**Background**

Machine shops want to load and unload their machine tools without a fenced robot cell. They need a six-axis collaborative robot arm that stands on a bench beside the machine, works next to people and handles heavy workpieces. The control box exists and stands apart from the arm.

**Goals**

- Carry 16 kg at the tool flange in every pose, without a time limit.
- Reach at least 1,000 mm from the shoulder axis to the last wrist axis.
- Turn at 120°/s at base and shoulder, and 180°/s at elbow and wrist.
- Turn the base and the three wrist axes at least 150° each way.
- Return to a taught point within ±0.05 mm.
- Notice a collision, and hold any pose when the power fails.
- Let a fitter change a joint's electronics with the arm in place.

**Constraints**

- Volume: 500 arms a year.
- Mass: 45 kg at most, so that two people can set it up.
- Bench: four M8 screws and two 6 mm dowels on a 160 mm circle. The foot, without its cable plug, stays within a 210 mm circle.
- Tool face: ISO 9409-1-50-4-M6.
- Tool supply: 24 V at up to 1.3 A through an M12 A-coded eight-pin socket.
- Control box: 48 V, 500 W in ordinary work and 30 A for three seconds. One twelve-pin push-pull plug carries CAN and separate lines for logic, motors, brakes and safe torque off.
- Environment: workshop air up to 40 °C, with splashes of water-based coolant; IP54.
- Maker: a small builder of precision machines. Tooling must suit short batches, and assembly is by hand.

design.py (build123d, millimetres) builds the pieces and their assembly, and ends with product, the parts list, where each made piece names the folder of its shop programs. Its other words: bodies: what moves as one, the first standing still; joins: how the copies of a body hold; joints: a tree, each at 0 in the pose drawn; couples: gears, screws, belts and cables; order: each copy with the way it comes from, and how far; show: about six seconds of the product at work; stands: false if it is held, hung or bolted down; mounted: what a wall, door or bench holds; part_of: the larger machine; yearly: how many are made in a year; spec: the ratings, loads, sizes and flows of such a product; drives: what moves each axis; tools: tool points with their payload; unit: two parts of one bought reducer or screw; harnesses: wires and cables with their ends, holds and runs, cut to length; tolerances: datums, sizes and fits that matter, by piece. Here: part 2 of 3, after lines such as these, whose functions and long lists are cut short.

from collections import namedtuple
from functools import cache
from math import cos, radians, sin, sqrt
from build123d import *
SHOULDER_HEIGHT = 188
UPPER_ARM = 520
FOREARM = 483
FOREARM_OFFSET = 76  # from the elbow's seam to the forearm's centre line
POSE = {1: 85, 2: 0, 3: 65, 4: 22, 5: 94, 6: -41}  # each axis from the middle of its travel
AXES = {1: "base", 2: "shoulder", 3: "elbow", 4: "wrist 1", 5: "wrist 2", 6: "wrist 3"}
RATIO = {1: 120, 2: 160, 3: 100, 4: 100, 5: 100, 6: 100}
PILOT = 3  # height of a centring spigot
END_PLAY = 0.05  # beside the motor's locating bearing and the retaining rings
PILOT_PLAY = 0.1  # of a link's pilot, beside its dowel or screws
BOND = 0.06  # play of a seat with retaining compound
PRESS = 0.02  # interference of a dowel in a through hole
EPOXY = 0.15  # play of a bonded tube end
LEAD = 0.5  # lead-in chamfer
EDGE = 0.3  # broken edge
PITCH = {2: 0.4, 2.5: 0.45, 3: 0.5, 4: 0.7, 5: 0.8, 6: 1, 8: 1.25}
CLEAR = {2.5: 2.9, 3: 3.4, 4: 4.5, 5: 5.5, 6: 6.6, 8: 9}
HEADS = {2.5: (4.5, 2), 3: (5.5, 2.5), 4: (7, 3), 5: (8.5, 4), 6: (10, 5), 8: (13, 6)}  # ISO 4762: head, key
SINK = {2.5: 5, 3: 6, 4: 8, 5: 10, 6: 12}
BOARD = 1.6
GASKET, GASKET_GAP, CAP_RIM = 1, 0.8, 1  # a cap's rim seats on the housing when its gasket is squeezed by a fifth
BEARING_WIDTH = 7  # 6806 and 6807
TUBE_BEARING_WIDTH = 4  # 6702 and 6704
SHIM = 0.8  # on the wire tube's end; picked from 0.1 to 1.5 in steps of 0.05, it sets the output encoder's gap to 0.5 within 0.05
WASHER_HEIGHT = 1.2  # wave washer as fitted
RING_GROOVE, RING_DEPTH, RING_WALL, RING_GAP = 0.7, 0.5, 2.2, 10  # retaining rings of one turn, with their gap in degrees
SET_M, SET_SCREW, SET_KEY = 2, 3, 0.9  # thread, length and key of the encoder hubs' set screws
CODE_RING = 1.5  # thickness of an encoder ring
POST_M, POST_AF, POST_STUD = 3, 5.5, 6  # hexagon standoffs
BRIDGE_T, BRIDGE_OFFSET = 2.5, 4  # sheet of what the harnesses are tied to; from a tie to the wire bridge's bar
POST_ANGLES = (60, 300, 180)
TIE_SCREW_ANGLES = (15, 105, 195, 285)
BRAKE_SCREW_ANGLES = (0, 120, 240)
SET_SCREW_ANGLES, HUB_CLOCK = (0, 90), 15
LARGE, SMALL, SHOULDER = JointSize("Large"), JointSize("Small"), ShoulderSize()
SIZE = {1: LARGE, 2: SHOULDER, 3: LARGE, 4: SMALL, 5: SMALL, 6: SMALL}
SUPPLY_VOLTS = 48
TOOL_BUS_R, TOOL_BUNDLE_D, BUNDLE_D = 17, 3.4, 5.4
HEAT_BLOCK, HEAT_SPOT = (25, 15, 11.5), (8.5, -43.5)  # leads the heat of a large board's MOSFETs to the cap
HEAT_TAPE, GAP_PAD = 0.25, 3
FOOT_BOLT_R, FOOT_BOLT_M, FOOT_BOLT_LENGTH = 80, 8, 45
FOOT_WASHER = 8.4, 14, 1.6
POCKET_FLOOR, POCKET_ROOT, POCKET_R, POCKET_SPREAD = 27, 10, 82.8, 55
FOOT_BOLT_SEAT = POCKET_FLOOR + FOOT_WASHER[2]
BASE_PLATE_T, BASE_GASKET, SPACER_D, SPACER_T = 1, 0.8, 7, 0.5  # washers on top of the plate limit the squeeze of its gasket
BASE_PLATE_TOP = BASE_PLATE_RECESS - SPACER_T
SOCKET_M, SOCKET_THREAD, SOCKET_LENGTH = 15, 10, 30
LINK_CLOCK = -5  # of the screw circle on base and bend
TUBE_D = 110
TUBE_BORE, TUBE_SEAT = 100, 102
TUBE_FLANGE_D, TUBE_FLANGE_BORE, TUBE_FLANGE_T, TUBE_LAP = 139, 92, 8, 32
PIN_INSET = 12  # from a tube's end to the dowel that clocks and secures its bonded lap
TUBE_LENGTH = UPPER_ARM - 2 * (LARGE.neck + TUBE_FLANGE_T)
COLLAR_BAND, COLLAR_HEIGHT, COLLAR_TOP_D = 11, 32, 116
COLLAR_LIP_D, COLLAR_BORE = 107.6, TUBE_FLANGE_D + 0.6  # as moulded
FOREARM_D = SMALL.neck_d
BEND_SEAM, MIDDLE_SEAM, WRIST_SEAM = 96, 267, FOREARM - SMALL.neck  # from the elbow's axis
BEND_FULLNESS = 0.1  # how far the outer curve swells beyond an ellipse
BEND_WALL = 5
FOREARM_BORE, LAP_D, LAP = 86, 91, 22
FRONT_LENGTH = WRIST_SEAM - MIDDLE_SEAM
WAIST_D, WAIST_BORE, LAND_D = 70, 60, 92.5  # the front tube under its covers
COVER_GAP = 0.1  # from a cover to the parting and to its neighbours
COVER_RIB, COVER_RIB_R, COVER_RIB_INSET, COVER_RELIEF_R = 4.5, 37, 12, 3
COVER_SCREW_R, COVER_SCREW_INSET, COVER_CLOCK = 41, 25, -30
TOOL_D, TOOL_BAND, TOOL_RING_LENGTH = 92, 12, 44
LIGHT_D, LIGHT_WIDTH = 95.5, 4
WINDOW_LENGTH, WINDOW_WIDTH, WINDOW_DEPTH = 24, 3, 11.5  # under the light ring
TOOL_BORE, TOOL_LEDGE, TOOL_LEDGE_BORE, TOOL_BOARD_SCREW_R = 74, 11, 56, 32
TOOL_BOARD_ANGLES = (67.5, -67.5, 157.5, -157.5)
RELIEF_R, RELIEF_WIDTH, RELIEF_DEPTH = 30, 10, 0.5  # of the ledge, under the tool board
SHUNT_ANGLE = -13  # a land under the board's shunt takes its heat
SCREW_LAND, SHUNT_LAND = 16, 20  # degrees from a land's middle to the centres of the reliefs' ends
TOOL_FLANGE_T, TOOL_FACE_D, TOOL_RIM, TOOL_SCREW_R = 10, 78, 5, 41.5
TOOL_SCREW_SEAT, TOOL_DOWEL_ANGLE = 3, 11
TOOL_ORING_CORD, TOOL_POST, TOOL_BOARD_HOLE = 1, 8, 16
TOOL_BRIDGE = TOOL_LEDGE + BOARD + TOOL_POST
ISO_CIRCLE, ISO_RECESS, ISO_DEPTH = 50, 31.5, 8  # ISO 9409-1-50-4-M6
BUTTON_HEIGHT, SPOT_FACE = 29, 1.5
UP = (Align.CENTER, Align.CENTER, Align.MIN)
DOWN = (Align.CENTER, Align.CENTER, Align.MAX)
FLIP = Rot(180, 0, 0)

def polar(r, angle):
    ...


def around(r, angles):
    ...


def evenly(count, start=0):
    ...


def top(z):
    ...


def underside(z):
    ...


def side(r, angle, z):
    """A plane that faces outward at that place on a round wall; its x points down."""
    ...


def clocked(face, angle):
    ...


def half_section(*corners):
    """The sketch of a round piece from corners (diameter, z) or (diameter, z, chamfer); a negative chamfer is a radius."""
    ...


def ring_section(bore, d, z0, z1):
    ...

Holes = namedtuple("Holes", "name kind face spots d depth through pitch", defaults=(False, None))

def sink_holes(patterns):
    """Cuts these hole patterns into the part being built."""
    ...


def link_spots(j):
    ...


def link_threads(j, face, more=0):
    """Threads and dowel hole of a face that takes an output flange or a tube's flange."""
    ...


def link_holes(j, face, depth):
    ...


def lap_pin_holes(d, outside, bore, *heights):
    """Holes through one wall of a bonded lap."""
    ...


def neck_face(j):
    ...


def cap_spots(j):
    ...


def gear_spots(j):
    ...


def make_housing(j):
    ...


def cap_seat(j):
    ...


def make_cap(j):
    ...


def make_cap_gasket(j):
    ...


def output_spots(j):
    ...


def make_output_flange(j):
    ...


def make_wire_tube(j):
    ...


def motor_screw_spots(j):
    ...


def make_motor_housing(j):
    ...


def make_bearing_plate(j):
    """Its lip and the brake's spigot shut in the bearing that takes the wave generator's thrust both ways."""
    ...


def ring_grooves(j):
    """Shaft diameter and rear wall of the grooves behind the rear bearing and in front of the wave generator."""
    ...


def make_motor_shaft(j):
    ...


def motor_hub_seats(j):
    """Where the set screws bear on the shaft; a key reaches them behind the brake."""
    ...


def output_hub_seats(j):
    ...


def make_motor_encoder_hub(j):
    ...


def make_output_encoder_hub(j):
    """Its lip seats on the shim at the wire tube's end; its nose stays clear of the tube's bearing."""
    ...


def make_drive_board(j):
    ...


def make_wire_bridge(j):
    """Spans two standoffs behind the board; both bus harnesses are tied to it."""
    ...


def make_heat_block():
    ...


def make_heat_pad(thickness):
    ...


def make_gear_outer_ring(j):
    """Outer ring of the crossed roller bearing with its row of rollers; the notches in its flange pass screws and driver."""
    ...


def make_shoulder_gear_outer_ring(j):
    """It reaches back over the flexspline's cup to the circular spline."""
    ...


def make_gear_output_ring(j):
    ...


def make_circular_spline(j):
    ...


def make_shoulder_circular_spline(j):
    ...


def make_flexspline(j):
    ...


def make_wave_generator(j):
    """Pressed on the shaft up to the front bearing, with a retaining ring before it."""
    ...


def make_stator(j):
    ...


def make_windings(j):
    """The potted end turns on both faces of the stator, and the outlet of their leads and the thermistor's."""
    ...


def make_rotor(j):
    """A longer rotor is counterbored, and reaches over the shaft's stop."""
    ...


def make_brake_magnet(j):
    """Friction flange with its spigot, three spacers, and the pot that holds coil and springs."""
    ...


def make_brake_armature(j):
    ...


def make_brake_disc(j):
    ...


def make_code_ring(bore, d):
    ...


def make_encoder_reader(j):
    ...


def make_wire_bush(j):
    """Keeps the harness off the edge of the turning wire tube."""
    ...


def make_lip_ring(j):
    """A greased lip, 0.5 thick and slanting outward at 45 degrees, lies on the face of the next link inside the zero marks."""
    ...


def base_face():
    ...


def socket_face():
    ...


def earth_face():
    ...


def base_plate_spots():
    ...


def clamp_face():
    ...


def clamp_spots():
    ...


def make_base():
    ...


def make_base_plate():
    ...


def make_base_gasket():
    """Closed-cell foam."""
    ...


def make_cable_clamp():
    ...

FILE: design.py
def make_base_socket():
    """Push-pull, shell size 2: the plug, 15 across, latches with its keyed 12 mm nose inside the socket and has no nut to turn."""
    collar, floor = 3, -9.2
    with BuildPart() as socket:
        revolve(half_section((0, floor), (12.05, floor), (12.05, collar, EDGE), (18.5, collar, LEAD), (18.5, 0), (SOCKET_M, 0),
                             (SOCKET_M, -SOCKET_THREAD), (13, -SOCKET_THREAD), (13, -13), (7.6, -13), (7.6, -SOCKET_LENGTH), (0, -SOCKET_LENGTH)), Axis.Z)
        revolve(ring_section(12, 13, -4, -2), Axis.Z, mode=Mode.SUBTRACT)  # for the plug's latches
        with Locations((-6, 0, collar)):  # keyway
            Box(1.6, 1.6, 5, align=DOWN, mode=Mode.SUBTRACT)
        with Locations(top(collar)), PolarLocations(9, 2, 90):  # for a face spanner
            Box(3, 2, 1.5, align=DOWN, mode=Mode.SUBTRACT)
        with Locations(top(floor)), Locations(*around(3.3, evenly(8, 22.5)), *around(1.4, evenly(4))):
            Cylinder(0.35, 5, align=UP)
    return socket.part


# ======== Upper arm

def upper_tube_holes():
    return lap_pin_holes(LARGE.dowel_d, TUBE_D, TUBE_SEAT, PIN_INSET, TUBE_LENGTH - PIN_INSET)


def make_upper_tube():
    seat = TUBE_LAP + 1
    with BuildPart() as tube:
        revolve(half_section((TUBE_SEAT, 0, LEAD), (TUBE_D, 0, LEAD), (TUBE_D, TUBE_LENGTH, LEAD), (TUBE_SEAT, TUBE_LENGTH, LEAD),
                             (TUBE_SEAT, TUBE_LENGTH - seat), (TUBE_BORE, TUBE_LENGTH - seat), (TUBE_BORE, seat), (TUBE_SEAT, seat)), Axis.Z)
        sink_holes(upper_tube_holes())
    return tube.part


def tube_flange_holes():
    return [*link_holes(LARGE, underside(0), TUBE_FLANGE_T),
            *lap_pin_holes(LARGE.dowel_d - PRESS, TUBE_SEAT, TUBE_FLANGE_BORE, TUBE_FLANGE_T + PIN_INSET)]


def make_tube_flange():
    end, bore = TUBE_FLANGE_T + TUBE_LAP, TUBE_FLANGE_BORE
    with BuildPart() as flange:
        revolve(half_section((bore, -PILOT, 1), (LARGE.pilot_d - PILOT_PLAY, -PILOT, LEAD), (LARGE.pilot_d - PILOT_PLAY, 0), (TUBE_FLANGE_D, 0, EDGE),
                             (TUBE_FLANGE_D, TUBE_FLANGE_T, 1), (TUBE_SEAT - EPOXY, TUBE_FLANGE_T), (TUBE_SEAT - EPOXY, end, 1),
                             (bore, end, 1)), Axis.Z)
        sink_holes(tube_flange_holes())
    return flange.part


def make_collar():
    """A rubber cover over the tube flange's screws; its lip grips the tube."""
    with BuildPart() as collar:
        revolve(half_section((COLLAR_BORE, 0), (LARGE.neck_d, 0), (LARGE.neck_d, COLLAR_BAND, -4), (COLLAR_TOP_D, COLLAR_HEIGHT, -1),
                             (COLLAR_LIP_D, COLLAR_HEIGHT), (COLLAR_LIP_D, COLLAR_HEIGHT - 2.5), (TUBE_D + 3, COLLAR_HEIGHT - 2.5),
                             (COLLAR_BORE, COLLAR_BAND - 0.5)), Axis.Z)
    return collar.part


# ======== Forearm

def bend_body(wall=0):
    """The narrowing quarter turn, from the elbow's face (z = 0) to the forearm (along +x); with wall, its inside."""
    big, small, sections = LARGE.neck_d / 2, FOREARM_D / 2, []
    for turn in range(0, 91, 6):
        c, s = polar(1, turn)
        swell = 1 + BEND_FULLNESS * (2 * s * c) ** 2
        inner = Vector(BEND_SEAM - (BEND_SEAM - big) * c, 0, (FOREARM_OFFSET - small) * s)
        outer = Vector(BEND_SEAM - (BEND_SEAM + big) * c * swell, 0, (FOREARM_OFFSET + small) * s * swell)
        across = (inner - outer).normalized()
        with BuildSketch(Plane((inner + outer) / 2, x_dir=across, z_dir=across.cross(Vector(0, 1, 0)))) as section:
            Circle(1)
            scale(by=((inner - outer).length / 2 - wall, small + (big - small) * c ** 3 - wall, 1))
        sections.append(section.sketch)
    with BuildPart() as body:
        loft(sections)
    return body.part


def bend_end():
    return side(BEND_SEAM, 0, FOREARM_OFFSET)


def bend_face():
    return clocked(underside(0), -LINK_CLOCK)


def bend_room(stock=0):
    """The cored inside between the screw flange and the spigot."""
    flange = LARGE.neck_t + 2
    with BuildPart() as room:
        add(bend_body(BEND_WALL))
        with Locations((BEND_SEAM - BEND_WALL, 0, flange)):
            Box(300, 300, 300, align=(Align.MAX, Align.CENTER, Align.MIN), mode=Mode.INTERSECT)
        fillet(room.faces().filter_by(GeomType.PLANE).edges(), 1.5)
        with Locations(top(flange)):
            Cylinder(LARGE.pilot_d / 2 - stock, flange + 10, align=DOWN)
        with Locations(bend_end().offset(-BEND_WALL)):
            Cylinder(LAP_D / 2 - BEND_WALL, BEND_WALL + LAP + 10, align=UP)
    return room.part


def bend_holes():
    pin, = lap_pin_holes(SMALL.dowel_d - PRESS, LAP_D, LAP_D - 2 * BEND_WALL, PIN_INSET)
    return [*link_threads(LARGE, bend_face()), pin._replace(face=Plane(bend_end().location * pin.face.location))]


def make_elbow_bend():
    with BuildPart() as bend:
        add(bend_body())
        with Locations(bend_end()):
            Cylinder((LAP_D - EPOXY) / 2, LAP, align=UP)
        chamfer(bend.faces().sort_by(Axis.X)[-1].edges(), LEAD)
        add(bend_room(), mode=Mode.SUBTRACT)
        Cone(LARGE.pilot_d / 2 + LEAD, LARGE.pilot_d / 2, LEAD, align=UP, mode=Mode.SUBTRACT)
        sink_holes(bend_holes())
    return bend.part


def lap_socket():
    return (FOREARM_BORE, LAP + LEAD), (LAP_D, LAP + LEAD), (LAP_D, 0, EDGE), (FOREARM_D, 0, LEAD)


def rear_forearm_holes():
    return lap_pin_holes(SMALL.dowel_d, FOREARM_D, LAP_D, PIN_INSET, MIDDLE_SEAM - BEND_SEAM - PIN_INSET)


def make_rear_forearm_tube():
    length = MIDDLE_SEAM - BEND_SEAM
    with BuildPart() as tube:
        revolve(half_section(*lap_socket(), *[(d, length - z, *edge) for d, z, *edge in reversed(lap_socket())]), Axis.Z)
        sink_holes(rear_forearm_holes())
    return tube.part


def front_forearm_holes():
    wrist = clocked(top(FRONT_LENGTH), 180 + SMALL.neck_clock)
    return [*link_holes(SMALL, wrist, SMALL.flange_t), *lap_pin_holes(SMALL.dowel_d - PRESS, LAP_D, LAP_D - 2 * BEND_WALL, -PIN_INSET)]


def make_front_forearm_tube():
    """Its waist lets a key reach the wrist's screws from outside once the covers are off."""
    end, land, pilot, recess = FRONT_LENGTH, SMALL.flange_t, SMALL.pilot_d - PILOT_PLAY, LAP_D - 2 * BEND_WALL
    with BuildPart() as tube:
        revolve(half_section((recess, -LAP, LEAD), (LAP_D - EPOXY, -LAP, LEAD), (LAP_D - EPOXY, 0), (LAND_D, 0), (LAND_D, land),
                             (WAIST_D, land), (WAIST_D, end - land), (LAND_D, end - land), (LAND_D, end, EDGE), (pilot, end),
                             (pilot, end + PILOT, LEAD), (WAIST_BORE, end + PILOT, 1), (WAIST_BORE, 0, 1), (recess, 0)), Axis.Z)
        sink_holes(front_forearm_holes())
    return tube.part


def cover_section():
    """An extruded half shell with a screw rib along each edge."""
    with BuildSketch() as section:
        Circle(FOREARM_D / 2)
        Circle(LAND_D / 2, mode=Mode.SUBTRACT)
        with PolarLocations(COVER_RIB_R, 2, 90):
            Rectangle(FOREARM_D, 2 * (COVER_GAP + COVER_RIB), align=(Align.MIN, Align.CENTER))
        Circle(FOREARM_D / 2, mode=Mode.INTERSECT)
        split(bisect_by=Plane.YZ.offset(COVER_GAP))
    return section.sketch


def cover_spots():
    return [(-z, y) for z in (COVER_SCREW_INSET, FRONT_LENGTH - COVER_SCREW_INSET) for y in (-COVER_SCREW_R, COVER_SCREW_R)]


def cover_holes(screwed):
    """The screws go in from the side that faces the upper arm."""
    name, kind, d = ("screw holes", "drill", CLEAR[3]) if screwed else ("threads", "tap", 3)
    return [Holes(name, kind, side(-COVER_GAP, 180, 0), cover_spots(), d, COVER_RIB, True)]


def make_forearm_cover(screwed):
    with BuildPart() as cover:
        with BuildSketch(top(COVER_GAP)):
            add(cover_section())
        extrude(amount=FRONT_LENGTH - 2 * COVER_GAP)
        with BuildSketch(side(0, 0, 0), side(0, 0, FRONT_LENGTH)):  # the ribs end short of the tube's lands and the wrist's screws
            RectangleRounded(2 * COVER_RIB_INSET, LAND_D, COVER_RELIEF_R)
        extrude(amount=COVER_GAP + COVER_RIB + LEAD, mode=Mode.SUBTRACT)
        if screwed:
            with BuildSketch(side(COVER_GAP + COVER_RIB, 0, 0)):  # notches for the screws' heads
                for x, y in cover_spots():
                    SlotCenterPoint((x, 1.1 * y), (x, y), SINK[3])
            extrude(amount=FOREARM_D / 2, mode=Mode.SUBTRACT)
        sink_holes(cover_holes(screwed))
    return cover.part


# ======== Tool end

def tool_face():
    return clocked(underside(0), -SMALL.neck_clock)


def button_face():
    return side(TOOL_D / 2 - SPOT_FACE, 0, BUTTON_HEIGHT)


def tool_socket_face():
    return side(TOOL_D / 2 - SPOT_FACE, 180, BUTTON_HEIGHT)


def tool_screw_spots():
    return around(TOOL_SCREW_R, evenly(8, 22.5))


def tool_dowel_spot():
    return polar(TOOL_SCREW_R, TOOL_DOWEL_ANGLE)


def tool_board_spots():
    return around(TOOL_BOARD_SCREW_R, TOOL_BOARD_ANGLES)


def ledge_reliefs():
    """From and to, in degrees, of the reliefs that keep the ledge off the tool board's tracks and vias."""
    lands = sorted([(SHUNT_ANGLE, SHUNT_LAND), *((angle, SCREW_LAND) for angle in TOOL_BOARD_ANGLES)])
    starts, ends = [angle + half for angle, half in lands], [angle - half for angle, half in lands]
    return list(zip(starts, [*ends[1:], ends[0] + 360]))


def tool_ring_holes():
    wall = (TOOL_D - TOOL_BORE) / 2
    return [*link_threads(SMALL, tool_face()),
            Holes("board threads", "tap", underside(PILOT + LEAD), tool_board_spots(), 3, TOOL_LEDGE - PILOT - LEAD, True),
            Holes("zero mark", "sink", underside(0), [(SMALL.neck_d / 2 + SMALL.mark_d / 4, 0)], SMALL.mark_d, SMALL.mark_d),
            Holes("flange threads", "tap", top(TOOL_RING_LENGTH), tool_screw_spots(), 3, 8),
            Holes("tool flange's dowel", "ream", top(TOOL_RING_LENGTH), [tool_dowel_spot()], SMALL.dowel_d, SMALL.dowel_length / 2 + 0.5),
            Holes("button spot face", "sink", button_face().offset(SPOT_FACE), [(0, 0)], 18, SPOT_FACE),
            Holes("button thread", "tap", button_face(), [(0, 0)], 12, wall, True, 0.75),
            Holes("socket spot face", "sink", tool_socket_face().offset(SPOT_FACE), [(0, 0)], 20, SPOT_FACE),
            Holes("socket thread", "tap", tool_socket_face(), [(0, 0)], 16, wall, True, 1.5)]


def window_faces():
    return [side(TOOL_D / 2, angle, TOOL_BAND + LIGHT_WIDTH / 2) for angle in evenly(4)]


def make_tool_ring():
    groove_d, groove = TOOL_BORE + 2.8 * TOOL_ORING_CORD, TOOL_RING_LENGTH - 0.8 * TOOL_ORING_CORD
    with BuildPart() as ring:
        revolve(half_section((SMALL.pilot_d, 0, LEAD), (SMALL.neck_d, 0, EDGE), (SMALL.neck_d, TOOL_BAND), (TOOL_D, TOOL_BAND),
                             (TOOL_D, TOOL_RING_LENGTH, EDGE), (groove_d, TOOL_RING_LENGTH), (groove_d, groove),
                             (TOOL_BORE, groove), (TOOL_BORE, TOOL_LEDGE),
                             (TOOL_LEDGE_BORE, TOOL_LEDGE, 2 * RELIEF_DEPTH), (TOOL_LEDGE_BORE, PILOT + LEAD), (SMALL.pilot_d, PILOT + LEAD)), Axis.Z)
        with BuildSketch(*window_faces()):
            SlotOverall(WINDOW_LENGTH, WINDOW_WIDTH, rotation=90)
        extrude(amount=-WINDOW_DEPTH, mode=Mode.SUBTRACT)
        with BuildSketch(top(TOOL_LEDGE)):
            for start, end in ledge_reliefs():
                with BuildLine(mode=Mode.PRIVATE):
                    arc = CenterArc((0, 0), RELIEF_R, start, end - start)
                SlotArc(arc, RELIEF_WIDTH)
        extrude(amount=-RELIEF_DEPTH, mode=Mode.SUBTRACT)
        sink_holes(tool_ring_holes())
    return ring.part


def make_light_ring():
    with BuildPart() as ring:
        revolve(half_section((TOOL_D + BOND, 0, EDGE), (LIGHT_D, 0), (LIGHT_D, LIGHT_WIDTH, 1), (TOOL_D + BOND, LIGHT_WIDTH)), Axis.Z)
    return ring.part


def tool_flange_holes():
    face = top(TOOL_FLANGE_T)
    return [Holes("counterbores", "sink", face, tool_screw_spots(), SINK[3], TOOL_FLANGE_T - TOOL_SCREW_SEAT),
            Holes("screw holes", "drill", top(TOOL_SCREW_SEAT), tool_screw_spots(), CLEAR[3], TOOL_SCREW_SEAT, True),
            Holes("dowel's spot face", "sink", face, [tool_dowel_spot()], SMALL.dowel_d + 1, TOOL_FLANGE_T - TOOL_RIM),
            Holes("dowel hole", "ream", top(TOOL_RIM), [tool_dowel_spot()], SMALL.dowel_d - PRESS, TOOL_RIM, True),
            Holes("tool threads", "tap", face, around(ISO_CIRCLE / 2, evenly(4, 45)), 6, 9),
            Holes("tool dowel", "ream", face, [(ISO_CIRCLE / 2, 0)], 6, 6)]


def make_tool_flange():
    """Threads, dowel hole and centring recess to ISO 9409-1-50-4-M6."""
    floor = TOOL_FLANGE_T - ISO_DEPTH
    with BuildPart() as flange:
        revolve(half_section((0, -PILOT), (TOOL_BORE - PILOT_PLAY, -PILOT, LEAD), (TOOL_BORE - PILOT_PLAY, 0), (TOOL_D, 0, EDGE), (TOOL_D, TOOL_RIM),
                             (TOOL_FACE_D, TOOL_FLANGE_T), (ISO_RECESS, TOOL_FLANGE_T, 2), (ISO_RECESS, floor), (0, floor)), Axis.Z)
        sink_holes(tool_flange_holes())
    return flange.part


def make_tool_board():
    with BuildPart() as board:
        with BuildSketch():
            Circle(TOOL_BORE / 2 - 1)
            Circle(TOOL_BOARD_HOLE / 2, mode=Mode.SUBTRACT)
            with Locations(*tool_board_spots()):
                Circle(1.6, mode=Mode.SUBTRACT)
        extrude(amount=BOARD)
    return board.part


def make_tool_bridge():
    """Holds the last harness on the axis, so that the joint's twist stays out of its plug."""
    width, feet = SMALL.bridge_width, tool_board_spots()[:2]
    nose = Vector((TOOL_BUNDLE_D + width) / 2, 0)
    with BuildPart() as bridge:
        with BuildSketch():
            for knee, foot in zip((Vector(8.5, 10), Vector(8.5, -10)), feet):
                for start, end in ((nose, knee), (knee, Vector(*foot))):
                    SlotCenterPoint((start + end) / 2, end, width)
            with Locations(*feet):
                Circle(4)
                Circle(CLEAR[POST_M] / 2, mode=Mode.SUBTRACT)
        extrude(amount=BRIDGE_T)
    return bridge.part


def make_button_body():
    with BuildPart() as body:
        revolve(half_section((0, -2), (10.2, -2), (10.2, 1.5), (16, 1.5, LEAD), (16, 0), (12, 0), (12, -12), (10, -12), (10, -16), (0, -16)), Axis.Z)
    return body.part


def make_button_plunger():
    with BuildPart() as plunger:
        revolve(half_section((0, -1), (10, -1), (10, 2, -LEAD), (0, 2)), Axis.Z)
    return plunger.part


def make_tool_socket():
    with BuildPart() as socket:
        revolve(half_section((0, 3), (8.4, 3), (8.4, -5), (12, -5), (12, 4), (19, 4, LEAD), (19, 0), (16, 0), (16, -12, LEAD), (0, -12)), Axis.Z)
        with Locations(top(3)), Locations((0, 0), *around(2.75, evenly(7))):
            Hole(0.45, 6)
    return socket.part


# ======== Standard parts

@cache
def make_screw(m, length):
    head, key = HEADS[m]
    with BuildPart() as screw:
        revolve(half_section((0, -length), (m, -length, 0.12 * m), (m, 0), (head, 0), (head, m, 0.1 * m), (0, m)), Axis.Z)
        with BuildSketch(top(m)):
            RegularPolygon(key / 2, 6, major_radius=False)
        extrude(amount=-0.55 * m, mode=Mode.SUBTRACT)
    return screw.part

def make_button_screw(m, length, key):
    with BuildPart() as screw:
        revolve(half_section((0, -length), (m, -length, 0.12 * m), (m, 0), (1.9 * m, 0), (1.9 * m, 0.55 * m, -0.45 * m), (0, 0.55 * m)), Axis.Z)
        with BuildSketch(top(0.55 * m)):
            RegularPolygon(key / 2, 6, major_radius=False)
        extrude(amount=-0.35 * m, mode=Mode.SUBTRACT)
    return screw.part


@cache
def make_set_screw():
    with BuildPart() as screw:
        revolve(half_section((0, -SET_SCREW), (SET_M, -SET_SCREW, 0.12 * SET_M), (SET_M, 0), (0, 0)), Axis.Z)
        with BuildSketch():
            RegularPolygon(SET_KEY / 2, 6, major_radius=False)
        extrude(amount=-1.2, mode=Mode.SUBTRACT)
    return screw.part


def make_washer(bore, d, thickness):
    with BuildPart() as washer:
        revolve(ring_section(bore, d, 0, thickness), Axis.Z)
    return washer.part


def make_retaining_ring(shaft):
    bore = shaft - 2 * RING_DEPTH
    with BuildPart() as ring:
        revolve(ring_section(bore, bore + 2 * RING_WALL, 0, RING_GROOVE - END_PLAY), Axis.Z, 360 - RING_GAP)
    return ring.part


def make_dowel(j, length=None):
    with BuildPart() as pin:
        Cylinder(j.dowel_d / 2, length or j.dowel_length, align=UP)
        chamfer(pin.edges().filter_by(GeomType.CIRCLE), 0.1 * j.dowel_d)
    return pin.part


def make_standoff(length):
    with BuildPart() as post:
        with BuildSketch():
            RegularPolygon(POST_AF / 2, 6, major_radius=False, rotation=30)
        extrude(amount=length)
        Cylinder(POST_M / 2, POST_STUD, align=DOWN)
        with Locations(top(length)):
            Hole(POST_M / 2, 5.2)
    return post.part


def make_inner_ring(bore, d, width):
    shoulder = bore + 0.32 * (d - bore)
    with BuildPart() as ring:
        revolve(half_section((bore, 0, EDGE), (shoulder, 0), (shoulder, width), (bore, width, EDGE)), Axis.Z)
        with Locations(top(width / 2)):
            Torus((bore + d) / 4, 0.14 * (d - bore) + 0.05, mode=Mode.SUBTRACT)
    return ring.part


def make_outer_ring(bore, d, width):
    """With its shields, and its row of balls as one ring"""
    shield, shoulder = bore + 0.32 * (d - bore) + 0.1, d - 0.32 * (d - bore)
    with BuildPart() as ring:
        revolve(half_section((shield, EDGE), (shoulder, EDGE), (shoulder, 0), (d, 0, EDGE), (d, width, EDGE), (shoulder, width),
                             (shoulder, width - EDGE), (shield, width - EDGE)), Axis.Z)
        with Locations(top(width / 2)):
            Torus((bore + d) / 4, 0.14 * (d - bore))
    return ring.part


def make_wave_washer(j):
    """The room that it takes at its working height"""
    with BuildPart() as washer:
        revolve(ring_section(j.bearing_d - 5, j.bearing_d - 1, 0, WASHER_HEIGHT), Axis.Z)
    return washer.part


def make_oring(bore, cord):
    with BuildPart() as ring:
        Torus((bore + cord) / 2, cord / 2)
    return ring.part


# ======== Places

def on_neck(frame, distance, angle):
    """The housing whose neck looks back along the z of frame."""
    return frame * Pos(0, 0, distance) * Rot(0, 0, angle) * Plane((0, 0, 0), x_dir=(0, 0, -1), z_dir=(-1, 0, 0)).location


BASE = Rot(0, 0, -POSE[1])
ARM_SIDE = LARGE.neck + LARGE.front
WRIST_STEP = SMALL.neck + SMALL.front
HOUSING = {1: Plane((0, 0, SHOULDER_HEIGHT), x_dir=(-1, 0, 0), z_dir=(0, 0, -1)).location,
           2: Plane((-ARM_SIDE, 0, SHOULDER_HEIGHT), x_dir=(0, 0, 1), z_dir=(1, 0, 0)).location,
           3: Plane((-ARM_SIDE, 0, SHOULDER_HEIGHT + UPPER_ARM), x_dir=(0, 0, -1), z_dir=(1, 0, 0)).location}
BEND = HOUSING[3] * Pos(0, 0, LARGE.front) * Rot(0, 0, 180 + POSE[3])
FOREARM_TUBE = BEND * bend_end().location
HOUSING[4] = on_neck(FOREARM_TUBE, FOREARM - BEND_SEAM, 180)
HOUSING[5] = on_neck(HOUSING[4], WRIST_STEP, POSE[4])
HOUSING[6] = on_neck(HOUSING[5], WRIST_STEP, POSE[5])
TOOL = HOUSING[6] * Pos(0, 0, SMALL.front) * Rot(0, 0, 180 + POSE[6])
NECK = {n: HOUSING[n] * neck_face(SIZE[n]).location for n in AXES}
CARRIED = {1: BASE * base_face().location, 2: NECK[1], 3: BEND * bend_face().location,
           4: NECK[5], 5: NECK[6], 6: TOOL * tool_face().location}  # the face that each output is screwed to
OUTPUT = {n: CARRIED[n] * FLIP * Pos(0, 0, -SIZE[n].front) for n in AXES}
TUBE_ENDS = (NECK[2], NECK[3])
FRONT_TUBE = FOREARM_TUBE * Pos(0, 0, MIDDLE_SEAM - BEND_SEAM)
COVERS = FRONT_TUBE * Rot(0, 0, COVER_CLOCK)
GEAR_PARTS = ("gear outer ring", "circular spline", "gear output ring", "flexspline", "wave generator")
SHOULDER_PARTS = (*GEAR_PARTS, "housing", "output flange", "motor housing", "stator", "windings", "rotor",
                  "seat dowel", "gear screw", "link screw", "output screw", "tie screw", "motor screw")


def lap_pin(j, outside, z):
    """The place of a dowel that lies just under a tube's skin and ends short of the bore."""
    return side(outside / 2 - 0.1 - j.lap_dowel_length, 0, z).location


@cache
def module(j):
    """What a joint holds, by what it turns with: for each piece, the places of its copies."""
    here = [Location()]

    def level(z):
        return [Pos(0, 0, z)]

    def from_behind(spots, z):
        return [Pos(x, y, z) * FLIP for x, y in spots]

    def posts(angles, z):
        return [Rot(0, 0, angle) * Pos(j.post_r, 0, z) * FLIP for angle in angles]

    def set_screws(seats):
        return [hub * seat.offset(SET_SCREW).location for seat in seats]

    bearings = level(j.front_bearing) + level(j.rear_bearing)
    half_pin, hub = j.dowel_length / 2, Rot(0, 0, HUB_CLOCK)
    (_, rear_ring), (_, front_ring) = ring_grooves(j)
    heat_path = {"heat tape": 0, "heat block": HEAT_TAPE, "gap pad": HEAT_TAPE + HEAT_BLOCK[2]} if j is not SMALL else {}
    motor_screws = {"motor screw": [Pos(x, y, j.gear_flange + j.gear_flange_t) for x, y in motor_screw_spots(j)]} if j is SHOULDER else {}
    return {
        "housing": {
            "housing": here, "lip ring": here, "gear outer ring": here, "circular spline": here, "motor housing": here,
            "stator": here, "windings": here, "bearing plate": here, "brake magnet": here, "brake armature": here, "encoder reader": here,
            "seat dowel": [Pos(*polar(j.bolt_r, j.gear_dowel_angle), j.seat + j.motor_flange_t + half_pin - j.seat_dowel)],
            "gear screw": from_behind(gear_spots(j), j.seat - j.ledge_t),
            "bearing outer ring": bearings,
            "wave washer": level(j.front_bearing + BEARING_WIDTH),
            "tie screw": from_behind(around(j.post_r, TIE_SCREW_ANGLES), j.plate_back),
            **motor_screws,
            "brake screw": from_behind(around(j.brake_screw_r, BRAKE_SCREW_ANGLES), j.plate_back - j.brake_length),
            "long standoff": posts(POST_ANGLES, j.plate_back),
            "short standoff": posts(POST_ANGLES, j.reader - BOARD) + posts(POST_ANGLES[:2], j.board_back),
            "drive board": from_behind([(0, 0)], j.board_front),
            **{kind: from_behind([HEAT_SPOT], j.board_back - z) for kind, z in heat_path.items()},
            "wire bridge": level(j.bridge - BRIDGE_T),
            "board screw": posts(POST_ANGLES[:2], j.bridge - BRIDGE_T) + posts(POST_ANGLES[2:], j.board_back),
            "cap gasket": level(j.back - GASKET_GAP),
            "cap": from_behind([(0, 0)], j.back - GASKET_GAP),
            "cap screw": from_behind(cap_spots(j), j.back - GASKET_GAP - cap_seat(j))},
        "rotor": {
            "motor shaft": here, "rotor": here, "wave generator": here, "brake disc": here, "motor encoder hub": [hub],
            "motor hub screw": set_screws(motor_hub_seats(j)),
            "bearing retaining ring": level(rear_ring), "generator retaining ring": level(front_ring),
            "bearing inner ring": bearings,
            "tube bearing outer ring": level(j.tube_bearing),
            "motor encoder ring": level(j.ring_seat - CODE_RING)},
        "output": {
            "output flange": here, "gear output ring": here, "flexspline": here, "wire tube": here, "output encoder hub": [hub],
            "output hub screw": set_screws(output_hub_seats(j)),
            "encoder shim": level(j.shim_seat), "wire bush": here,
            "O-ring": level(j.gear_face - 0.4 * j.oring_cord),
            "output screw": [Pos(x, y, j.front + PILOT - j.output_m) for x, y in output_spots(j)],
            "link screw": from_behind(link_spots(j), j.front - j.flange_t),
            "flange dowel": [Pos(j.bolt_r, 0, j.front - half_pin), Pos(j.output_r, 0, j.gear_face - half_pin)],
            "tube bearing inner ring": level(j.tube_bearing),
            "output encoder ring": level(j.ring_seat - CODE_RING)}}


def piece_name(n, kind):
    """The shoulder has a larger gear and a longer motor, and the elbow's gear a ratio of its own."""
    own = {2: SHOULDER_PARTS, 3: GEAR_PARTS}.get(n, ())
    return f"{AXES[n].capitalize() if kind in own else SIZE[n].name} {kind}"


def lay_out_joints():
    """The places of each joint piece in the arm, and the names of its copies in each joint."""
    places, names = {}, {}
    for n, j in SIZE.items():
        for turns_with, kinds in module(j).items():
            frame = OUTPUT[n] if turns_with == "output" else HOUSING[n]
            for kind, spots in kinds.items():
                before = places.setdefault(piece_name(n, kind), [])
                names[n, kind] = [f"{piece_name(n, kind)}-{len(before) + k + 1}" for k in range(len(spots))]
                before += [frame * spot for spot in spots]
    return places, names


PLACES, NAMES = lay_out_joints()


def fitted(name, piece):
    return [place * piece for place in PLACES[name]]


if __name__ == "__main__":
    assembly = Compound(children=[
        BASE * make_base(),  # Base-1
        BASE * Pos(0, 0, BASE_PLATE_TOP - BASE_PLATE_T) * make_base_plate(),  # Base plate-1
        BASE * Pos(0, 0, BASE_PLATE_TOP) * make_base_gasket(),  # Base gasket-1
        *[BASE * Pos(x, y, BASE_PLATE_TOP) * make_washer(3.2, SPACER_D, SPACER_T) for x, y in base_plate_spots()],  # Base plate washer
        *[BASE * Pos(x, y, BASE_PLATE_TOP - BASE_PLATE_T) * FLIP * make_button_screw(3, 8, 2) for x, y in base_plate_spots()],  # Base plate screw
        *[BASE * Pos(x, y, POCKET_FLOOR) * make_washer(*FOOT_WASHER) for x, y in around(FOOT_BOLT_R, evenly(4))],  # Foot washer
        *[BASE * Pos(x, y, FOOT_BOLT_SEAT) * make_screw(FOOT_BOLT_M, FOOT_BOLT_SEAT) for x, y in around(FOOT_BOLT_R, evenly(4))],  # Foot bolt
        BASE * socket_face().location * make_base_socket(),  # Base socket-1
        BASE * clamp_face().location * make_cable_clamp(),  # Cable clamp-1
        *[BASE * clamp_face().location * Pos(x, y, BRIDGE_T) * make_button_screw(3, 8, 2) for x, y in clamp_spots()],  # Cable clamp screw
        BASE * earth_face().location * make_button_screw(4, 8, 2.5),  # Earth screw-1
        NECK[2] * Pos(0, 0, TUBE_FLANGE_T) * make_upper_tube(),  # Upper tube-1
        *[end * make_tube_flange() for end in TUBE_ENDS],  # Tube flange
        *[end * make_collar() for end in TUBE_ENDS],  # Collar
        *[end * Pos(x, y, TUBE_FLANGE_T) * make_screw(5, 20) for end in TUBE_ENDS for x, y in link_spots(LARGE)],  # Tube screw
        *[end * Pos(LARGE.bolt_r, 0, -LARGE.dowel_length / 2) * make_dowel(LARGE) for end in TUBE_ENDS],  # Tube dowel
        *[end * lap_pin(LARGE, TUBE_D, TUBE_FLANGE_T + PIN_INSET) * make_dowel(LARGE, LARGE.lap_dowel_length) for end in TUBE_ENDS],  # Upper lap dowel
        BEND * make_elbow_bend(),  # Elbow bend-1
        FOREARM_TUBE * make_rear_forearm_tube(),  # Rear forearm tube-1
        FRONT_TUBE * make_front_forearm_tube(),  # Front forearm tube-1
        *[end * lap_pin(SMALL, FOREARM_D, z) * make_dowel(SMALL, SMALL.lap_dowel_length) for end, z in ((FOREARM_TUBE, PIN_INSET), (FRONT_TUBE, -PIN_INSET))],  # Forearm lap dowel
        COVERS * Rot(0, 0, 180) * make_forearm_cover(screwed=False),  # Outer forearm cover-1
        COVERS * make_forearm_cover(screwed=True),  # Inner forearm cover-1
        *[COVERS * side(COVER_GAP + COVER_RIB, 0, 0).location * Pos(x, y) * make_screw(3, 10) for x, y in cover_spots()],  # Forearm cover screw
        *[NECK[4] * Pos(x, y, SMALL.flange_t) * make_screw(3, 12) for x, y in link_spots(SMALL)],  # Forearm screw
        NECK[4] * Pos(SMALL.bolt_r, 0, -SMALL.dowel_length / 2) * make_dowel(SMALL),  # Forearm dowel-1
        TOOL * make_tool_ring(),  # Tool ring-1
        TOOL * Pos(0, 0, TOOL_BAND) * make_light_ring(),  # Light ring-1
        TOOL * Pos(0, 0, TOOL_RING_LENGTH) * make_tool_flange(),  # Tool flange-1
        *[TOOL * Pos(x, y, TOOL_RING_LENGTH + TOOL_SCREW_SEAT) * make_screw(3, 10) for x, y in tool_screw_spots()],  # Tool flange screw
        TOOL * Pos(*tool_dowel_spot(), TOOL_RING_LENGTH - SMALL.dowel_length / 2) * make_dowel(SMALL),  # Tool flange dowel-1
        TOOL * Pos(0, 0, TOOL_LEDGE) * make_tool_board(),  # Tool board-1
        *[TOOL * Pos(x, y, TOOL_LEDGE + BOARD) * make_screw(3, 6) for x, y in tool_board_spots()[2:]],  # Tool board screw
        *[TOOL * Pos(x, y, TOOL_LEDGE + BOARD) * make_standoff(TOOL_POST) for x, y in tool_board_spots()[:2]],  # Tool standoff
        TOOL * Pos(0, 0, TOOL_BRIDGE) * make_tool_bridge(),  # Tool bridge-1
        *[TOOL * Pos(x, y, TOOL_BRIDGE + BRIDGE_T) * make_screw(3, 6) for x, y in tool_board_spots()[:2]],  # Tool bridge screw
        TOOL * Pos(0, 0, TOOL_RING_LENGTH - 0.4 * TOOL_ORING_CORD) * make_oring(TOOL_BORE, TOOL_ORING_CORD),  # Tool O-ring-1
        TOOL * button_face().location * make_button_body(),  # Button body-1
        TOOL * button_face().location * make_button_plunger(),  # Button plunger-1
        TOOL * tool_socket_face().location * make_tool_socket(),  # Tool socket-1
        *fitted("Large housing", make_housing(LARGE)),  # Large housing
        *fitted("Large cap", make_cap(LARGE)),  # Large cap
        *fitted("Large cap gasket", make_cap_gasket(LARGE)),  # Large cap gasket
        *fitted("Large lip ring", make_lip_ring(LARGE)),  # Large lip ring
        *fitted("Large output flange", make_output_flange(LARGE)),  # Large output flange
        *fitted("Large O-ring", make_oring(LARGE.oring_bore, LARGE.oring_cord)),  # Large O-ring
        *fitted("Large wire tube", make_wire_tube(LARGE)),  # Large wire tube
        *fitted("Large wire bush", make_wire_bush(LARGE)),  # Large wire bush
        *fitted("Large gear outer ring", make_gear_outer_ring(LARGE)),  # Large gear outer ring
        *fitted("Large gear output ring", make_gear_output_ring(LARGE)),  # Large gear output ring
        *fitted("Large circular spline", make_circular_spline(LARGE)),  # Large circular spline
        *fitted("Large flexspline", make_flexspline(LARGE)),  # Large flexspline
        *fitted("Large wave generator", make_wave_generator(LARGE)),  # Large wave generator
        *fitted("Large motor housing", make_motor_housing(LARGE)),  # Large motor housing
        *fitted("Large stator", make_stator(LARGE)),  # Large stator
        *fitted("Large windings", make_windings(LARGE)),  # Large windings
        *fitted("Large rotor", make_rotor(LARGE)),  # Large rotor
        *fitted("Large motor shaft", make_motor_shaft(LARGE)),  # Large motor shaft
        *fitted("Large bearing inner ring", make_inner_ring(LARGE.shaft_d, LARGE.bearing_d, BEARING_WIDTH)),  # Large bearing inner ring
        *fitted("Large bearing outer ring", make_outer_ring(LARGE.shaft_d, LARGE.bearing_d, BEARING_WIDTH)),  # Large bearing outer ring
        *fitted("Large wave washer", make_wave_washer(LARGE)),  # Large wave washer
        *fitted("Large bearing plate", make_bearing_plate(LARGE)),  # Large bearing plate
        *fitted("Large brake magnet", make_brake_magnet(LARGE)),  # Large brake magnet
        *fitted("Large brake armature", make_brake_armature(LARGE)),  # Large brake armature
        *fitted("Large brake disc", make_brake_disc(LARGE)),  # Large brake disc
        *fitted("Large motor encoder hub", make_motor_encoder_hub(LARGE)),  # Large motor encoder hub
        *fitted("Large output encoder hub", make_output_encoder_hub(LARGE)),  # Large output encoder hub
        *fitted("Large encoder shim", make_washer(LARGE.shim_bore, LARGE.shim_d, SHIM)),  # Large encoder shim
        *fitted("Large tube bearing inner ring", make_inner_ring(LARGE.tube_seat, LARGE.tube_bearing_d, TUBE_BEARING_WIDTH)),  # Large tube bearing inner ring
        *fitted("Large tube bearing outer ring", make_outer_ring(LARGE.tube_seat, LARGE.tube_bearing_d, TUBE_BEARING_WIDTH)),  # Large tube bearing outer ring
        *fitted("Large motor encoder ring", make_code_ring(LARGE.motor_ring_bore, LARGE.motor_ring_d)),  # Large motor encoder ring
        *fitted("Large output encoder ring", make_code_ring(LARGE.output_ring_bore, LARGE.output_ring_d)),  # Large output encoder ring
        *fitted("Large encoder reader", make_encoder_reader(LARGE)),  # Large encoder reader
        *fitted("Large long standoff", make_standoff(LARGE.long_post)),  # Large long standoff
        *fitted("Large short standoff", make_standoff(LARGE.short_post)),  # Large short standoff
        *fitted("Large drive board", make_drive_board(LARGE)),  # Large drive board
        *fitted("Large wire bridge", make_wire_bridge(LARGE)),  # Large wire bridge
        *fitted("Large bearing retaining ring", make_retaining_ring(LARGE.shaft_d)),  # Large bearing retaining ring
        *fitted("Large generator retaining ring", make_retaining_ring(LARGE.drive_d)),  # Large generator retaining ring
        *fitted("Large motor hub screw", make_set_screw()),  # Large motor hub screw
        *fitted("Large output hub screw", make_set_screw()),  # Large output hub screw
        *fitted("Large heat tape", make_heat_pad(HEAT_TAPE)),  # Large heat tape
        *fitted("Large heat block", make_heat_block()),  # Large heat block
        *fitted("Large gap pad", make_heat_pad(GAP_PAD)),  # Large gap pad
        *fitted("Large seat dowel", make_dowel(LARGE)),  # Large seat dowel
        *fitted("Large flange dowel", make_dowel(LARGE)),  # Large flange dowel
        *fitted("Large gear screw", make_screw(LARGE.bolt_m, LARGE.gear_screw)),  # Large gear screw
        *fitted("Large link screw", make_screw(LARGE.bolt_m, LARGE.link_screw)),  # Large link screw
        *fitted("Large output screw", make_screw(LARGE.output_m, LARGE.output_screw)),  # Large output screw
        *fitted("Large tie screw", make_screw(LARGE.motor_m, LARGE.tie_screw)),  # Large tie screw
        *fitted("Large brake screw", make_screw(LARGE.motor_m, LARGE.brake_screw)),  # Large brake screw
        *fitted("Large board screw", make_screw(POST_M, 6)),  # Large board screw
        *fitted("Large cap screw", make_screw(LARGE.cap_m, LARGE.cap_screw)),  # Large cap screw
        *fitted("Shoulder housing", make_housing(SHOULDER)),  # Shoulder housing
        *fitted("Shoulder output flange", make_output_flange(SHOULDER)),  # Shoulder output flange
        *fitted("Shoulder gear outer ring", make_shoulder_gear_outer_ring(SHOULDER)),  # Shoulder gear outer ring
        *fitted("Shoulder gear output ring", make_gear_output_ring(SHOULDER)),  # Shoulder gear output ring
        *fitted("Shoulder circular spline", make_shoulder_circular_spline(SHOULDER)),  # Shoulder circular spline
        *fitted("Shoulder flexspline", make_flexspline(SHOULDER)),  # Shoulder flexspline
        *fitted("Shoulder wave generator", make_wave_generator(SHOULDER)),  # Shoulder wave generator
        *fitted("Shoulder motor housing", make_motor_housing(SHOULDER)),  # Shoulder motor housing
        *fitted("Shoulder stator", make_stator(SHOULDER)),  # Shoulder stator
        *fitted("Shoulder windings", make_windings(SHOULDER)),  # Shoulder windings
        *fitted("Shoulder rotor", make_rotor(SHOULDER)),  # Shoulder rotor
        *fitted("Shoulder seat dowel", make_dowel(SHOULDER, SHOULDER.seat_dowel)),  # Shoulder seat dowel
        *fitted("Shoulder gear screw", make_screw(SHOULDER.bolt_m, SHOULDER.gear_screw)),  # Shoulder gear screw
        *fitted("Shoulder link screw", make_screw(SHOULDER.bolt_m, SHOULDER.link_screw)),  # Shoulder link screw
        *fitted("Shoulder output screw", make_screw(SHOULDER.output_m, SHOULDER.output_screw)),  # Shoulder output screw
        *fitted("Shoulder tie screw", make_screw(SHOULDER.motor_m, SHOULDER.tie_screw)),  # Shoulder tie screw
        *fitted("Shoulder motor screw", make_screw(SHOULDER.motor_m, SHOULDER.motor_screw)),  # Shoulder motor screw
        *fitted("Elbow gear outer ring", make_gear_outer_ring(LARGE)),  # Elbow gear outer ring
        *fitted("Elbow gear output ring", make_gear_output_ring(LARGE)),  # Elbow gear output ring
        *fitted("Elbow circular spline", make_circular_spline(LARGE)),  # Elbow circular spline
        *fitted("Elbow flexspline", make_flexspline(LARGE)),  # Elbow flexspline
        *fitted("Elbow wave generator", make_wave_generator(LARGE)),  # Elbow wave generator
        *fitted("Small housing", make_housing(SMALL)),  # Small housing
        *fitted("Small cap", make_cap(SMALL)),  # Small cap
        *fitted("Small cap gasket", make_cap_gasket(SMALL)),  # Small cap gasket
        *fitted("Small lip ring", make_lip_ring(SMALL)),  # Small lip ring
        *fitted("Small output flange", make_output_flange(SMALL)),  # Small output flange
        *fitted("Small O-ring", make_oring(SMALL.oring_bore, SMALL.oring_cord)),  # Small O-ring
        *fitted("Small wire tube", make_wire_tube(SMALL)),  # Small wire tube
        *fitted("Small wire bush", make_wire_bush(SMALL)),  # Small wire bush
        *fitted("Small gear outer ring", make_gear_outer_ring(SMALL)),  # Small gear outer ring
        *fitted("Small gear output ring", make_gear_output_ring(SMALL)),  # Small gear output ring
        *fitted("Small circular spline", make_circular_spline(SMALL)),  # Small circular spline
        *fitted("Small flexspline", make_flexspline(SMALL)),  # Small flexspline
        *fitted("Small wave generator", make_wave_generator(SMALL)),  # Small wave generator
        *fitted("Small motor housing", make_motor_housing(SMALL)),  # Small motor housing
        *fitted("Small stator", make_stator(SMALL)),  # Small stator
        *fitted("Small windings", make_windings(SMALL)),  # Small windings
        *fitted("Small rotor", make_rotor(SMALL)),  # Small rotor
        *fitted("Small motor shaft", make_motor_shaft(SMALL)),  # Small motor shaft
        *fitted("Small bearing inner ring", make_inner_ring(SMALL.shaft_d, SMALL.bearing_d, BEARING_WIDTH)),  # Small bearing inner ring
        *fitted("Small bearing outer ring", make_outer_ring(SMALL.shaft_d, SMALL.bearing_d, BEARING_WIDTH)),  # Small bearing outer ring
        *fitted("Small wave washer", make_wave_washer(SMALL)),  # Small wave washer
        *fitted("Small bearing plate", make_bearing_plate(SMALL)),  # Small bearing plate
        *fitted("Small brake magnet", make_brake_magnet(SMALL)),  # Small brake magnet
        *fitted("Small brake armature", make_brake_armature(SMALL)),  # Small brake armature
        *fitted("Small brake disc", make_brake_disc(SMALL)),  # Small brake disc
        *fitted("Small motor encoder hub", make_motor_encoder_hub(SMALL)),  # Small motor encoder hub
        *fitted("Small output encoder hub", make_output_encoder_hub(SMALL)),  # Small output encoder hub
        *fitted("Small encoder shim", make_washer(SMALL.shim_bore, SMALL.shim_d, SHIM)),  # Small encoder shim
        *fitted("Small tube bearing inner ring", make_inner_ring(SMALL.tube_seat, SMALL.tube_bearing_d, TUBE_BEARING_WIDTH)),  # Small tube bearing inner ring
        *fitted("Small tube bearing outer ring", make_outer_ring(SMALL.tube_seat, SMALL.tube_bearing_d, TUBE_BEARING_WIDTH)),  # Small tube bearing outer ring
        *fitted("Small motor encoder ring", make_code_ring(SMALL.motor_ring_bore, SMALL.motor_ring_d)),  # Small motor encoder ring
        *fitted("Small output encoder ring", make_code_ring(SMALL.output_ring_bore, SMALL.output_ring_d)),  # Small output encoder ring
        *fitted("Small encoder reader", make_encoder_reader(SMALL)),  # Small encoder reader
        *fitted("Small long standoff", make_standoff(SMALL.long_post)),  # Small long standoff
        *fitted("Small short standoff", make_standoff(SMALL.short_post)),  # Small short standoff
        *fitted("Small drive board", make_drive_board(SMALL)),  # Small drive board
        *fitted("Small wire bridge", make_wire_bridge(SMALL)),  # Small wire bridge
        *fitted("Small bearing retaining ring", make_retaining_ring(SMALL.shaft_d)),  # Small bearing retaining ring
        *fitted("Small generator retaining ring", make_retaining_ring(SMALL.drive_d)),  # Small generator retaining ring
        *fitted("Small motor hub screw", make_set_screw()),  # Small motor hub screw
        *fitted("Small output hub screw", make_set_screw()),  # Small output hub screw
        *fitted("Small seat dowel", make_dowel(SMALL)),  # Small seat dowel
        *fitted("Small flange dowel", make_dowel(SMALL)),  # Small flange dowel
        *fitted("Small gear screw", make_screw(SMALL.bolt_m, SMALL.gear_screw)),  # Small gear screw
        *fitted("Small link screw", make_screw(SMALL.bolt_m, SMALL.link_screw)),  # Small link screw
        *fitted("Small output screw", make_screw(SMALL.output_m, SMALL.output_screw)),  # Small output screw
        *fitted("Small tie screw", make_screw(SMALL.motor_m, SMALL.tie_screw)),  # Small tie screw
        *fitted("Small brake screw", make_screw(SMALL.motor_m, SMALL.brake_screw)),  # Small brake screw
        *fitted("Small board screw", make_screw(POST_M, 6)),  # Small board screw
        *fitted("Small cap screw", make_screw(SMALL.cap_m, SMALL.cap_screw)),  # Small cap screw
    ])


# ======== Product

def numbered(piece, first, last):
    return [f"{piece}-{k}" for k in range(first, last + 1)]


def copies(n, *kinds):
    return [name for kind in kinds for name in NAMES[n, kind]]


def copy_of(n, kind):
    return NAMES[n, kind][0]


def point(frame, x, y, z):
    return [round(v, 3) for v in (frame * Pos(x, y, z)).position]


def way(frame, x, y, z):
    return [round(v, 8) for v in (frame * Pos(x, y, z)).position - frame.position]


def threads(m, spots, z0, z1, male=False, pitch=None):
    return [{"male": male, "d": m, "pitch": pitch or PITCH[m], "from": [x, y, z0], "to": [x, y, z1]} for x, y in spots]


def made(material, finish):
    return {"material": material, "finish": finish}


def bought(name, material, finish, grams, **more):
    return {"bought": name, "material": material, "finish": finish, "grams": grams, **more}


def cap_screw(m, length):
    return {"bought": f"ISO4762 M{m}x{length}", "finish": "blackened steel"}


def dowel(j, length=None):
    return {"bought": f"ISO2338 {j.dowel_d}x{length or j.dowel_length}"}


def retaining_ring(shaft):
    return bought(f"retaining ring without lugs for a {shaft} mm shaft, one turn, light series", "spring steel", "blackened steel", 1.1, flexible=True)


def standoff(length):
    return bought(f"male-female hexagon standoff M3 x {length} + {POST_STUD}, 5.5 across flats, brass", "brass", "brass", 0.22 * length,
                  threads=threads(POST_M, [(0, 0)], 0, -POST_STUD, male=True) + threads(POST_M, [(0, 0)], length, length - 5.2))


WHITE = "#f0f0f0 paint"
CAST = "aluminium A356"  # heat treated to T6
BAR, HARD_BAR, PROFILE, PLATE = "aluminium 6061-T6", "aluminium 7075-T6", "aluminium 6063-T6", "stainless steel 304"

def joint_pieces(n):
    j = SIZE[n]

    def size(large, small):
        return small if j is SMALL else large

    # Gear, motor, brake and encoders are bought to this arm's outline drawings: their flanges and outlets are no catalogue's.
    gear = (f"strain wave reducer with crossed roller bearing, high-torque unit {j.gear_size}, "
            f"{RATIO[n]} to 1, {j.gear_torque} N m, notched flange, tilting moment {size(580, 90)} N m")
    grams = dict(zip(GEAR_PARTS, j.gear_grams))
    stack = j.stack + j.longer
    gain = stack / j.stack
    motor = f"frameless torque motor {j.stator_d} x {stack}, 48 V, {j.motor_torque} N m, {j.motor_amps} A, to {j.motor_rpm} rpm, with thermistor"
    # The brakes hold 2.4 times the worst load at the shoulder and over 3 times at the other axes.
    brake = f"thin spring-applied brake {size(5, 1)} N m, {SUPPLY_VOLTS} V, {j.brake_watts} W, {j.brake_d} x {j.brake_length}, closes in 30 ms"
    tie_threads = {} if j is SHOULDER else {"threads": threads(j.motor_m, around(j.post_r, TIE_SCREW_ANGLES), j.gear_back, j.gear_back + 10)}
    bearing = f"ball bearing {size(6807, 6806)}-2RS, {j.shaft_d} x {j.bearing_d} x {BEARING_WIDTH}"
    tube_bearing = f"ball bearing {size(6704, 6702)}-2RS, {j.tube_seat} x {j.tube_bearing_d} x {TUBE_BEARING_WIDTH}"
    pieces = {
        "housing": made(CAST, WHITE),
        "cap": made(BAR, WHITE),
        "cap gasket": made("silicone", "#d8d8d8 rubber"),
        "output flange": made(HARD_BAR, "aluminium"),
        "wire tube": made(BAR, "aluminium"),
        "motor housing": made(BAR, "aluminium"),
        "bearing plate": made(BAR, "aluminium"),
        "motor shaft": made("alloy steel 42CrMo4", "ground steel"),
        "motor encoder hub": made(BAR, "aluminium"),
        "output encoder hub": made(BAR, "aluminium"),
        "drive board": made("FR4", "green"),
        "wire bridge": made(BAR, "aluminium"),
        "heat block": made(BAR, "aluminium"),
        "heat tape": bought("insulating thermal tape 25 x 15 x 0.25, adhesive on both faces", "acrylic adhesive on glass cloth", "white plastic", 0.2),
        "gap pad": bought("soft thermal gap pad 25 x 15 x 3, 5 W/mK, self-adhesive", "silicone", "#8fa3b8 rubber", 3.5),
        "gear outer ring": bought(gear, "bearing steel", "grey steel", grams["gear outer ring"],
                                  threads=threads(j.bolt_m, gear_spots(j), j.gear_flange, j.gear_flange + j.gear_flange_t)),
        "circular spline": bought(gear, "ductile iron", "grey steel", grams["circular spline"], **tie_threads),
        "gear output ring": bought(gear, "bearing steel", "bright steel", grams["gear output ring"],
                                   threads=threads(j.output_m, output_spots(j), j.gear_face, j.gear_face - j.output_t + 3)),
        "flexspline": bought(gear, "alloy steel", "bright steel", grams["flexspline"]),
        "wave generator": bought(gear, "bearing steel", "bright steel", grams["wave generator"]),
        "stator": bought(f"stator of {motor}", "laminated silicon steel", "steel", size(490, 140) * gain),
        "windings": bought(f"stator of {motor}", "copper, potted", "copper", size(180, 42) * gain),
        "rotor": bought(f"rotor of {motor}", "steel ring with neodymium magnets", "nickel", size(280, 47) * gain),
        "brake magnet": bought(brake, "mild steel S235", "zinc steel", size(520, 140)),
        "brake armature": bought(brake, "mild steel S235", "grey steel", size(115, 26)),
        "brake disc": bought(brake, "steel with friction linings", "black linings", size(55, 14)),
        "motor encoder ring": bought(f"absolute magnetic encoder ring {j.motor_ring_d} x {j.motor_ring_bore}",
                                     "magnetic rubber on steel", "black", size(10, 6)),
        "output encoder ring": bought(f"absolute magnetic encoder ring {j.output_ring_d} x {j.output_ring_bore}",
                                      "magnetic rubber on steel", "black", size(4, 3)),
        "encoder reader": bought(f"dual absolute magnetic encoder reader for rings {j.motor_ring_d} and {j.output_ring_d}, two sensors a ring, 19 bit, SPI, 3.3 V",
                                 "FR4", "#1c3f7a plastic", size(14, 8)),
        "encoder shim": bought(f"precision shim ring {j.shim_bore:g} x {j.shim_d:g} x {SHIM}, stainless, thickness picked at assembly",
                               "stainless steel 304", "stainless steel", size(0.34, 0.25)),
        "bearing outer ring": bought(bearing, "bearing steel", "ground steel", size(19, 16)),
        "bearing inner ring": bought(bearing, "bearing steel", "ground steel", size(11, 9)),
        "tube bearing outer ring": bought(tube_bearing, "bearing steel", "ground steel", size(3.7, 2.3)),
        "tube bearing inner ring": bought(tube_bearing, "bearing steel", "ground steel", size(2.2, 1.3)),
        "wave washer": bought(f"wave spring washer for a {j.bearing_d} mm bearing, {size(90, 60)} N", "spring steel", "blackened steel", size(2, 1)),
        "lip ring": bought(f"axial lip seal {j.gear_flange_d} x {j.seal_d} x 3.5, slanted lip, made to order", "rubber NBR", "#707070 rubber", size(2, 1.3)),
        "wire bush": bought(f"flanged polymer bush {j.bush_bore} x {j.tube_bore} x {j.bush_length}", "PA6", "dark grey plastic", size(0.5, 0.2)),
        "O-ring": {"bought": f"ORING {j.oring_bore}x{j.oring_cord}"},
        "bearing retaining ring": retaining_ring(j.shaft_d),
        "generator retaining ring": retaining_ring(j.drive_d),
        "motor hub screw": {"bought": f"ISO4026 M{SET_M}x{SET_SCREW}"},
        "output hub screw": {"bought": f"ISO4026 M{SET_M}x{SET_SCREW}"},
        "long standoff": standoff(j.long_post),
        "short standoff": standoff(j.short_post),
        "seat dowel": dowel(j, j.seat_dowel),
        "flange dowel": dowel(j),
        "gear screw": cap_screw(j.bolt_m, j.gear_screw),
        "link screw": cap_screw(j.bolt_m, j.link_screw),
        "output screw": cap_screw(j.output_m, j.output_screw),
        "tie screw": cap_screw(j.motor_m, j.tie_screw),
        "brake screw": cap_screw(j.motor_m, j.brake_screw),
        "board screw": cap_screw(POST_M, 6),
        "cap screw": cap_screw(j.cap_m, j.cap_screw)}
    if j is SHOULDER:
        pieces["motor screw"] = cap_screw(j.motor_m, j.motor_screw)
    return {piece_name(n, kind): entry for kind, entry in pieces.items() if (n, kind) in NAMES}


def all_pieces():
    button = "panel push button 12 mm, momentary, flush, 2 A, IP65, with leads"
    pieces = {
        "Base": made(CAST, WHITE),
        "Base plate": made(PLATE, "stainless steel"),
        "Base gasket": made("foam", "black rubber"),
        "Cable clamp": made(BAR, "aluminium"),
        "Upper tube": made(BAR, WHITE),
        "Tube flange": made(BAR, "aluminium"),
        "Collar": made("rubber NBR", "#686868 rubber"),
        "Elbow bend": made(CAST, WHITE),
        "Rear forearm tube": made(BAR, WHITE),
        "Front forearm tube": made(BAR, "aluminium"),
        "Outer forearm cover": made(PROFILE, WHITE),
        "Inner forearm cover": made(PROFILE, WHITE),
        "Tool ring": made(BAR, "anodised aluminium"),
        "Light ring": made("acrylic", "#bff5e6 plastic"),
        "Tool flange": made(BAR, "anodised aluminium"),
        "Tool board": made("FR4", "green"),
        "Tool bridge": made(BAR, "aluminium"),
        "Base socket": bought("push-pull panel socket, shell size 2, keyed, 12 pins of 7 A, 250 V, IP68, with leads", "brass, black chromed", "black", 18,
                              threads=threads(SOCKET_M, [(0, 0)], 0, -SOCKET_THREAD, male=True, pitch=1)),
        "Tool socket": bought("circular connector M12 A, 8 pins, panel, front mount, 30 V, 2 A, IP67, with leads", "brass, nickel plated", "nickel", 20,
                              threads=threads(16, [(0, 0)], 0, -12, male=True, pitch=1.5)),
        "Button body": bought(button, "aluminium", "black", 5, threads=threads(12, [(0, 0)], 0, -12, male=True, pitch=0.75)),
        "Button plunger": bought(button, "stainless steel 304", "stainless steel", 1),
        "Base plate washer": {"bought": "ISO7089 M3"},
        "Base plate screw": {"bought": "ISO7380 M3x8"},
        "Cable clamp screw": {"bought": "ISO7380 M3x8"},
        "Earth screw": {"bought": "ISO7380 M4x8"},
        # The foot bolts are drawn as far as the bench's face; they go on 16 mm into the bench
        "Foot bolt": bought(f"cap screw M{FOOT_BOLT_M}, {FOOT_BOLT_LENGTH} long, class 12.9: the part above the bench", "alloy steel", "blackened steel", 20,
                            threads=threads(FOOT_BOLT_M, [(0, 0)], -17, -FOOT_BOLT_SEAT, male=True), hosted=True),
        "Foot washer": bought("hardened washer {} x {} x {}, 300 HV".format(*FOOT_WASHER), "steel C45", "blackened steel", 1.2),
        "Tube screw": cap_screw(5, 20),
        "Forearm screw": cap_screw(3, 12),
        "Tool flange screw": cap_screw(3, 10),
        "Tool board screw": cap_screw(3, 6),
        "Tool bridge screw": cap_screw(3, 6),
        "Tool standoff": standoff(TOOL_POST),
        "Tool O-ring": {"bought": f"ORING {TOOL_BORE}x{TOOL_ORING_CORD}"},
        "Tube dowel": dowel(LARGE),
        "Upper lap dowel": dowel(LARGE, LARGE.lap_dowel_length),
        "Forearm dowel": dowel(SMALL),
        "Forearm lap dowel": dowel(SMALL, SMALL.lap_dowel_length),
        "Forearm cover screw": cap_screw(3, 10),
        "Tool flange dowel": dowel(SMALL)}
    for n in AXES:
        pieces |= joint_pieces(n)
    return {name: entry if "bought" in entry else {"folder": name.lower().replace(" ", "_"), **entry} for name, entry in pieces.items()}


def turning_with(n, what):
    return copies(n, *module(SIZE[n])[what])


LINKS = {
    "foot": ["Base-1", "Base plate-1", "Base socket-1", "Earth screw-1", *numbered("Base plate screw", 1, 3),
             "Base gasket-1", *numbered("Base plate washer", 1, 3), *numbered("Foot washer", 1, 4),
             "Cable clamp-1", *numbered("Cable clamp screw", 1, 2), *numbered("Foot bolt", 1, 4), *turning_with(1, "output")],
    "shoulder link": turning_with(1, "housing") + turning_with(2, "output"),
    "upper arm": [*turning_with(2, "housing"), *turning_with(3, "housing"), "Upper tube-1", *numbered("Tube flange", 1, 2),
                  *numbered("Collar", 1, 2), *numbered("Tube screw", 1, 24), *numbered("Tube dowel", 1, 2), *numbered("Upper lap dowel", 1, 2)],
    "forearm": [*turning_with(3, "output"), *turning_with(4, "housing"), "Elbow bend-1", "Rear forearm tube-1",
                "Front forearm tube-1", "Forearm dowel-1", *numbered("Forearm screw", 1, 8), *numbered("Forearm lap dowel", 1, 2),
                "Outer forearm cover-1", "Inner forearm cover-1", *numbered("Forearm cover screw", 1, 4)],
    "first wrist link": turning_with(4, "output") + turning_with(5, "housing"),
    "second wrist link": turning_with(5, "output") + turning_with(6, "housing"),
    "tool end": [*turning_with(6, "output"), "Tool ring-1", "Light ring-1", "Tool flange-1", "Tool board-1", "Button body-1",
                 "Tool socket-1", "Tool flange dowel-1", *numbered("Tool flange screw", 1, 8), *numbered("Tool board screw", 1, 2),
                 "Tool O-ring-1", "Tool bridge-1", *numbered("Tool standoff", 1, 2), *numbered("Tool bridge screw", 1, 2)]}
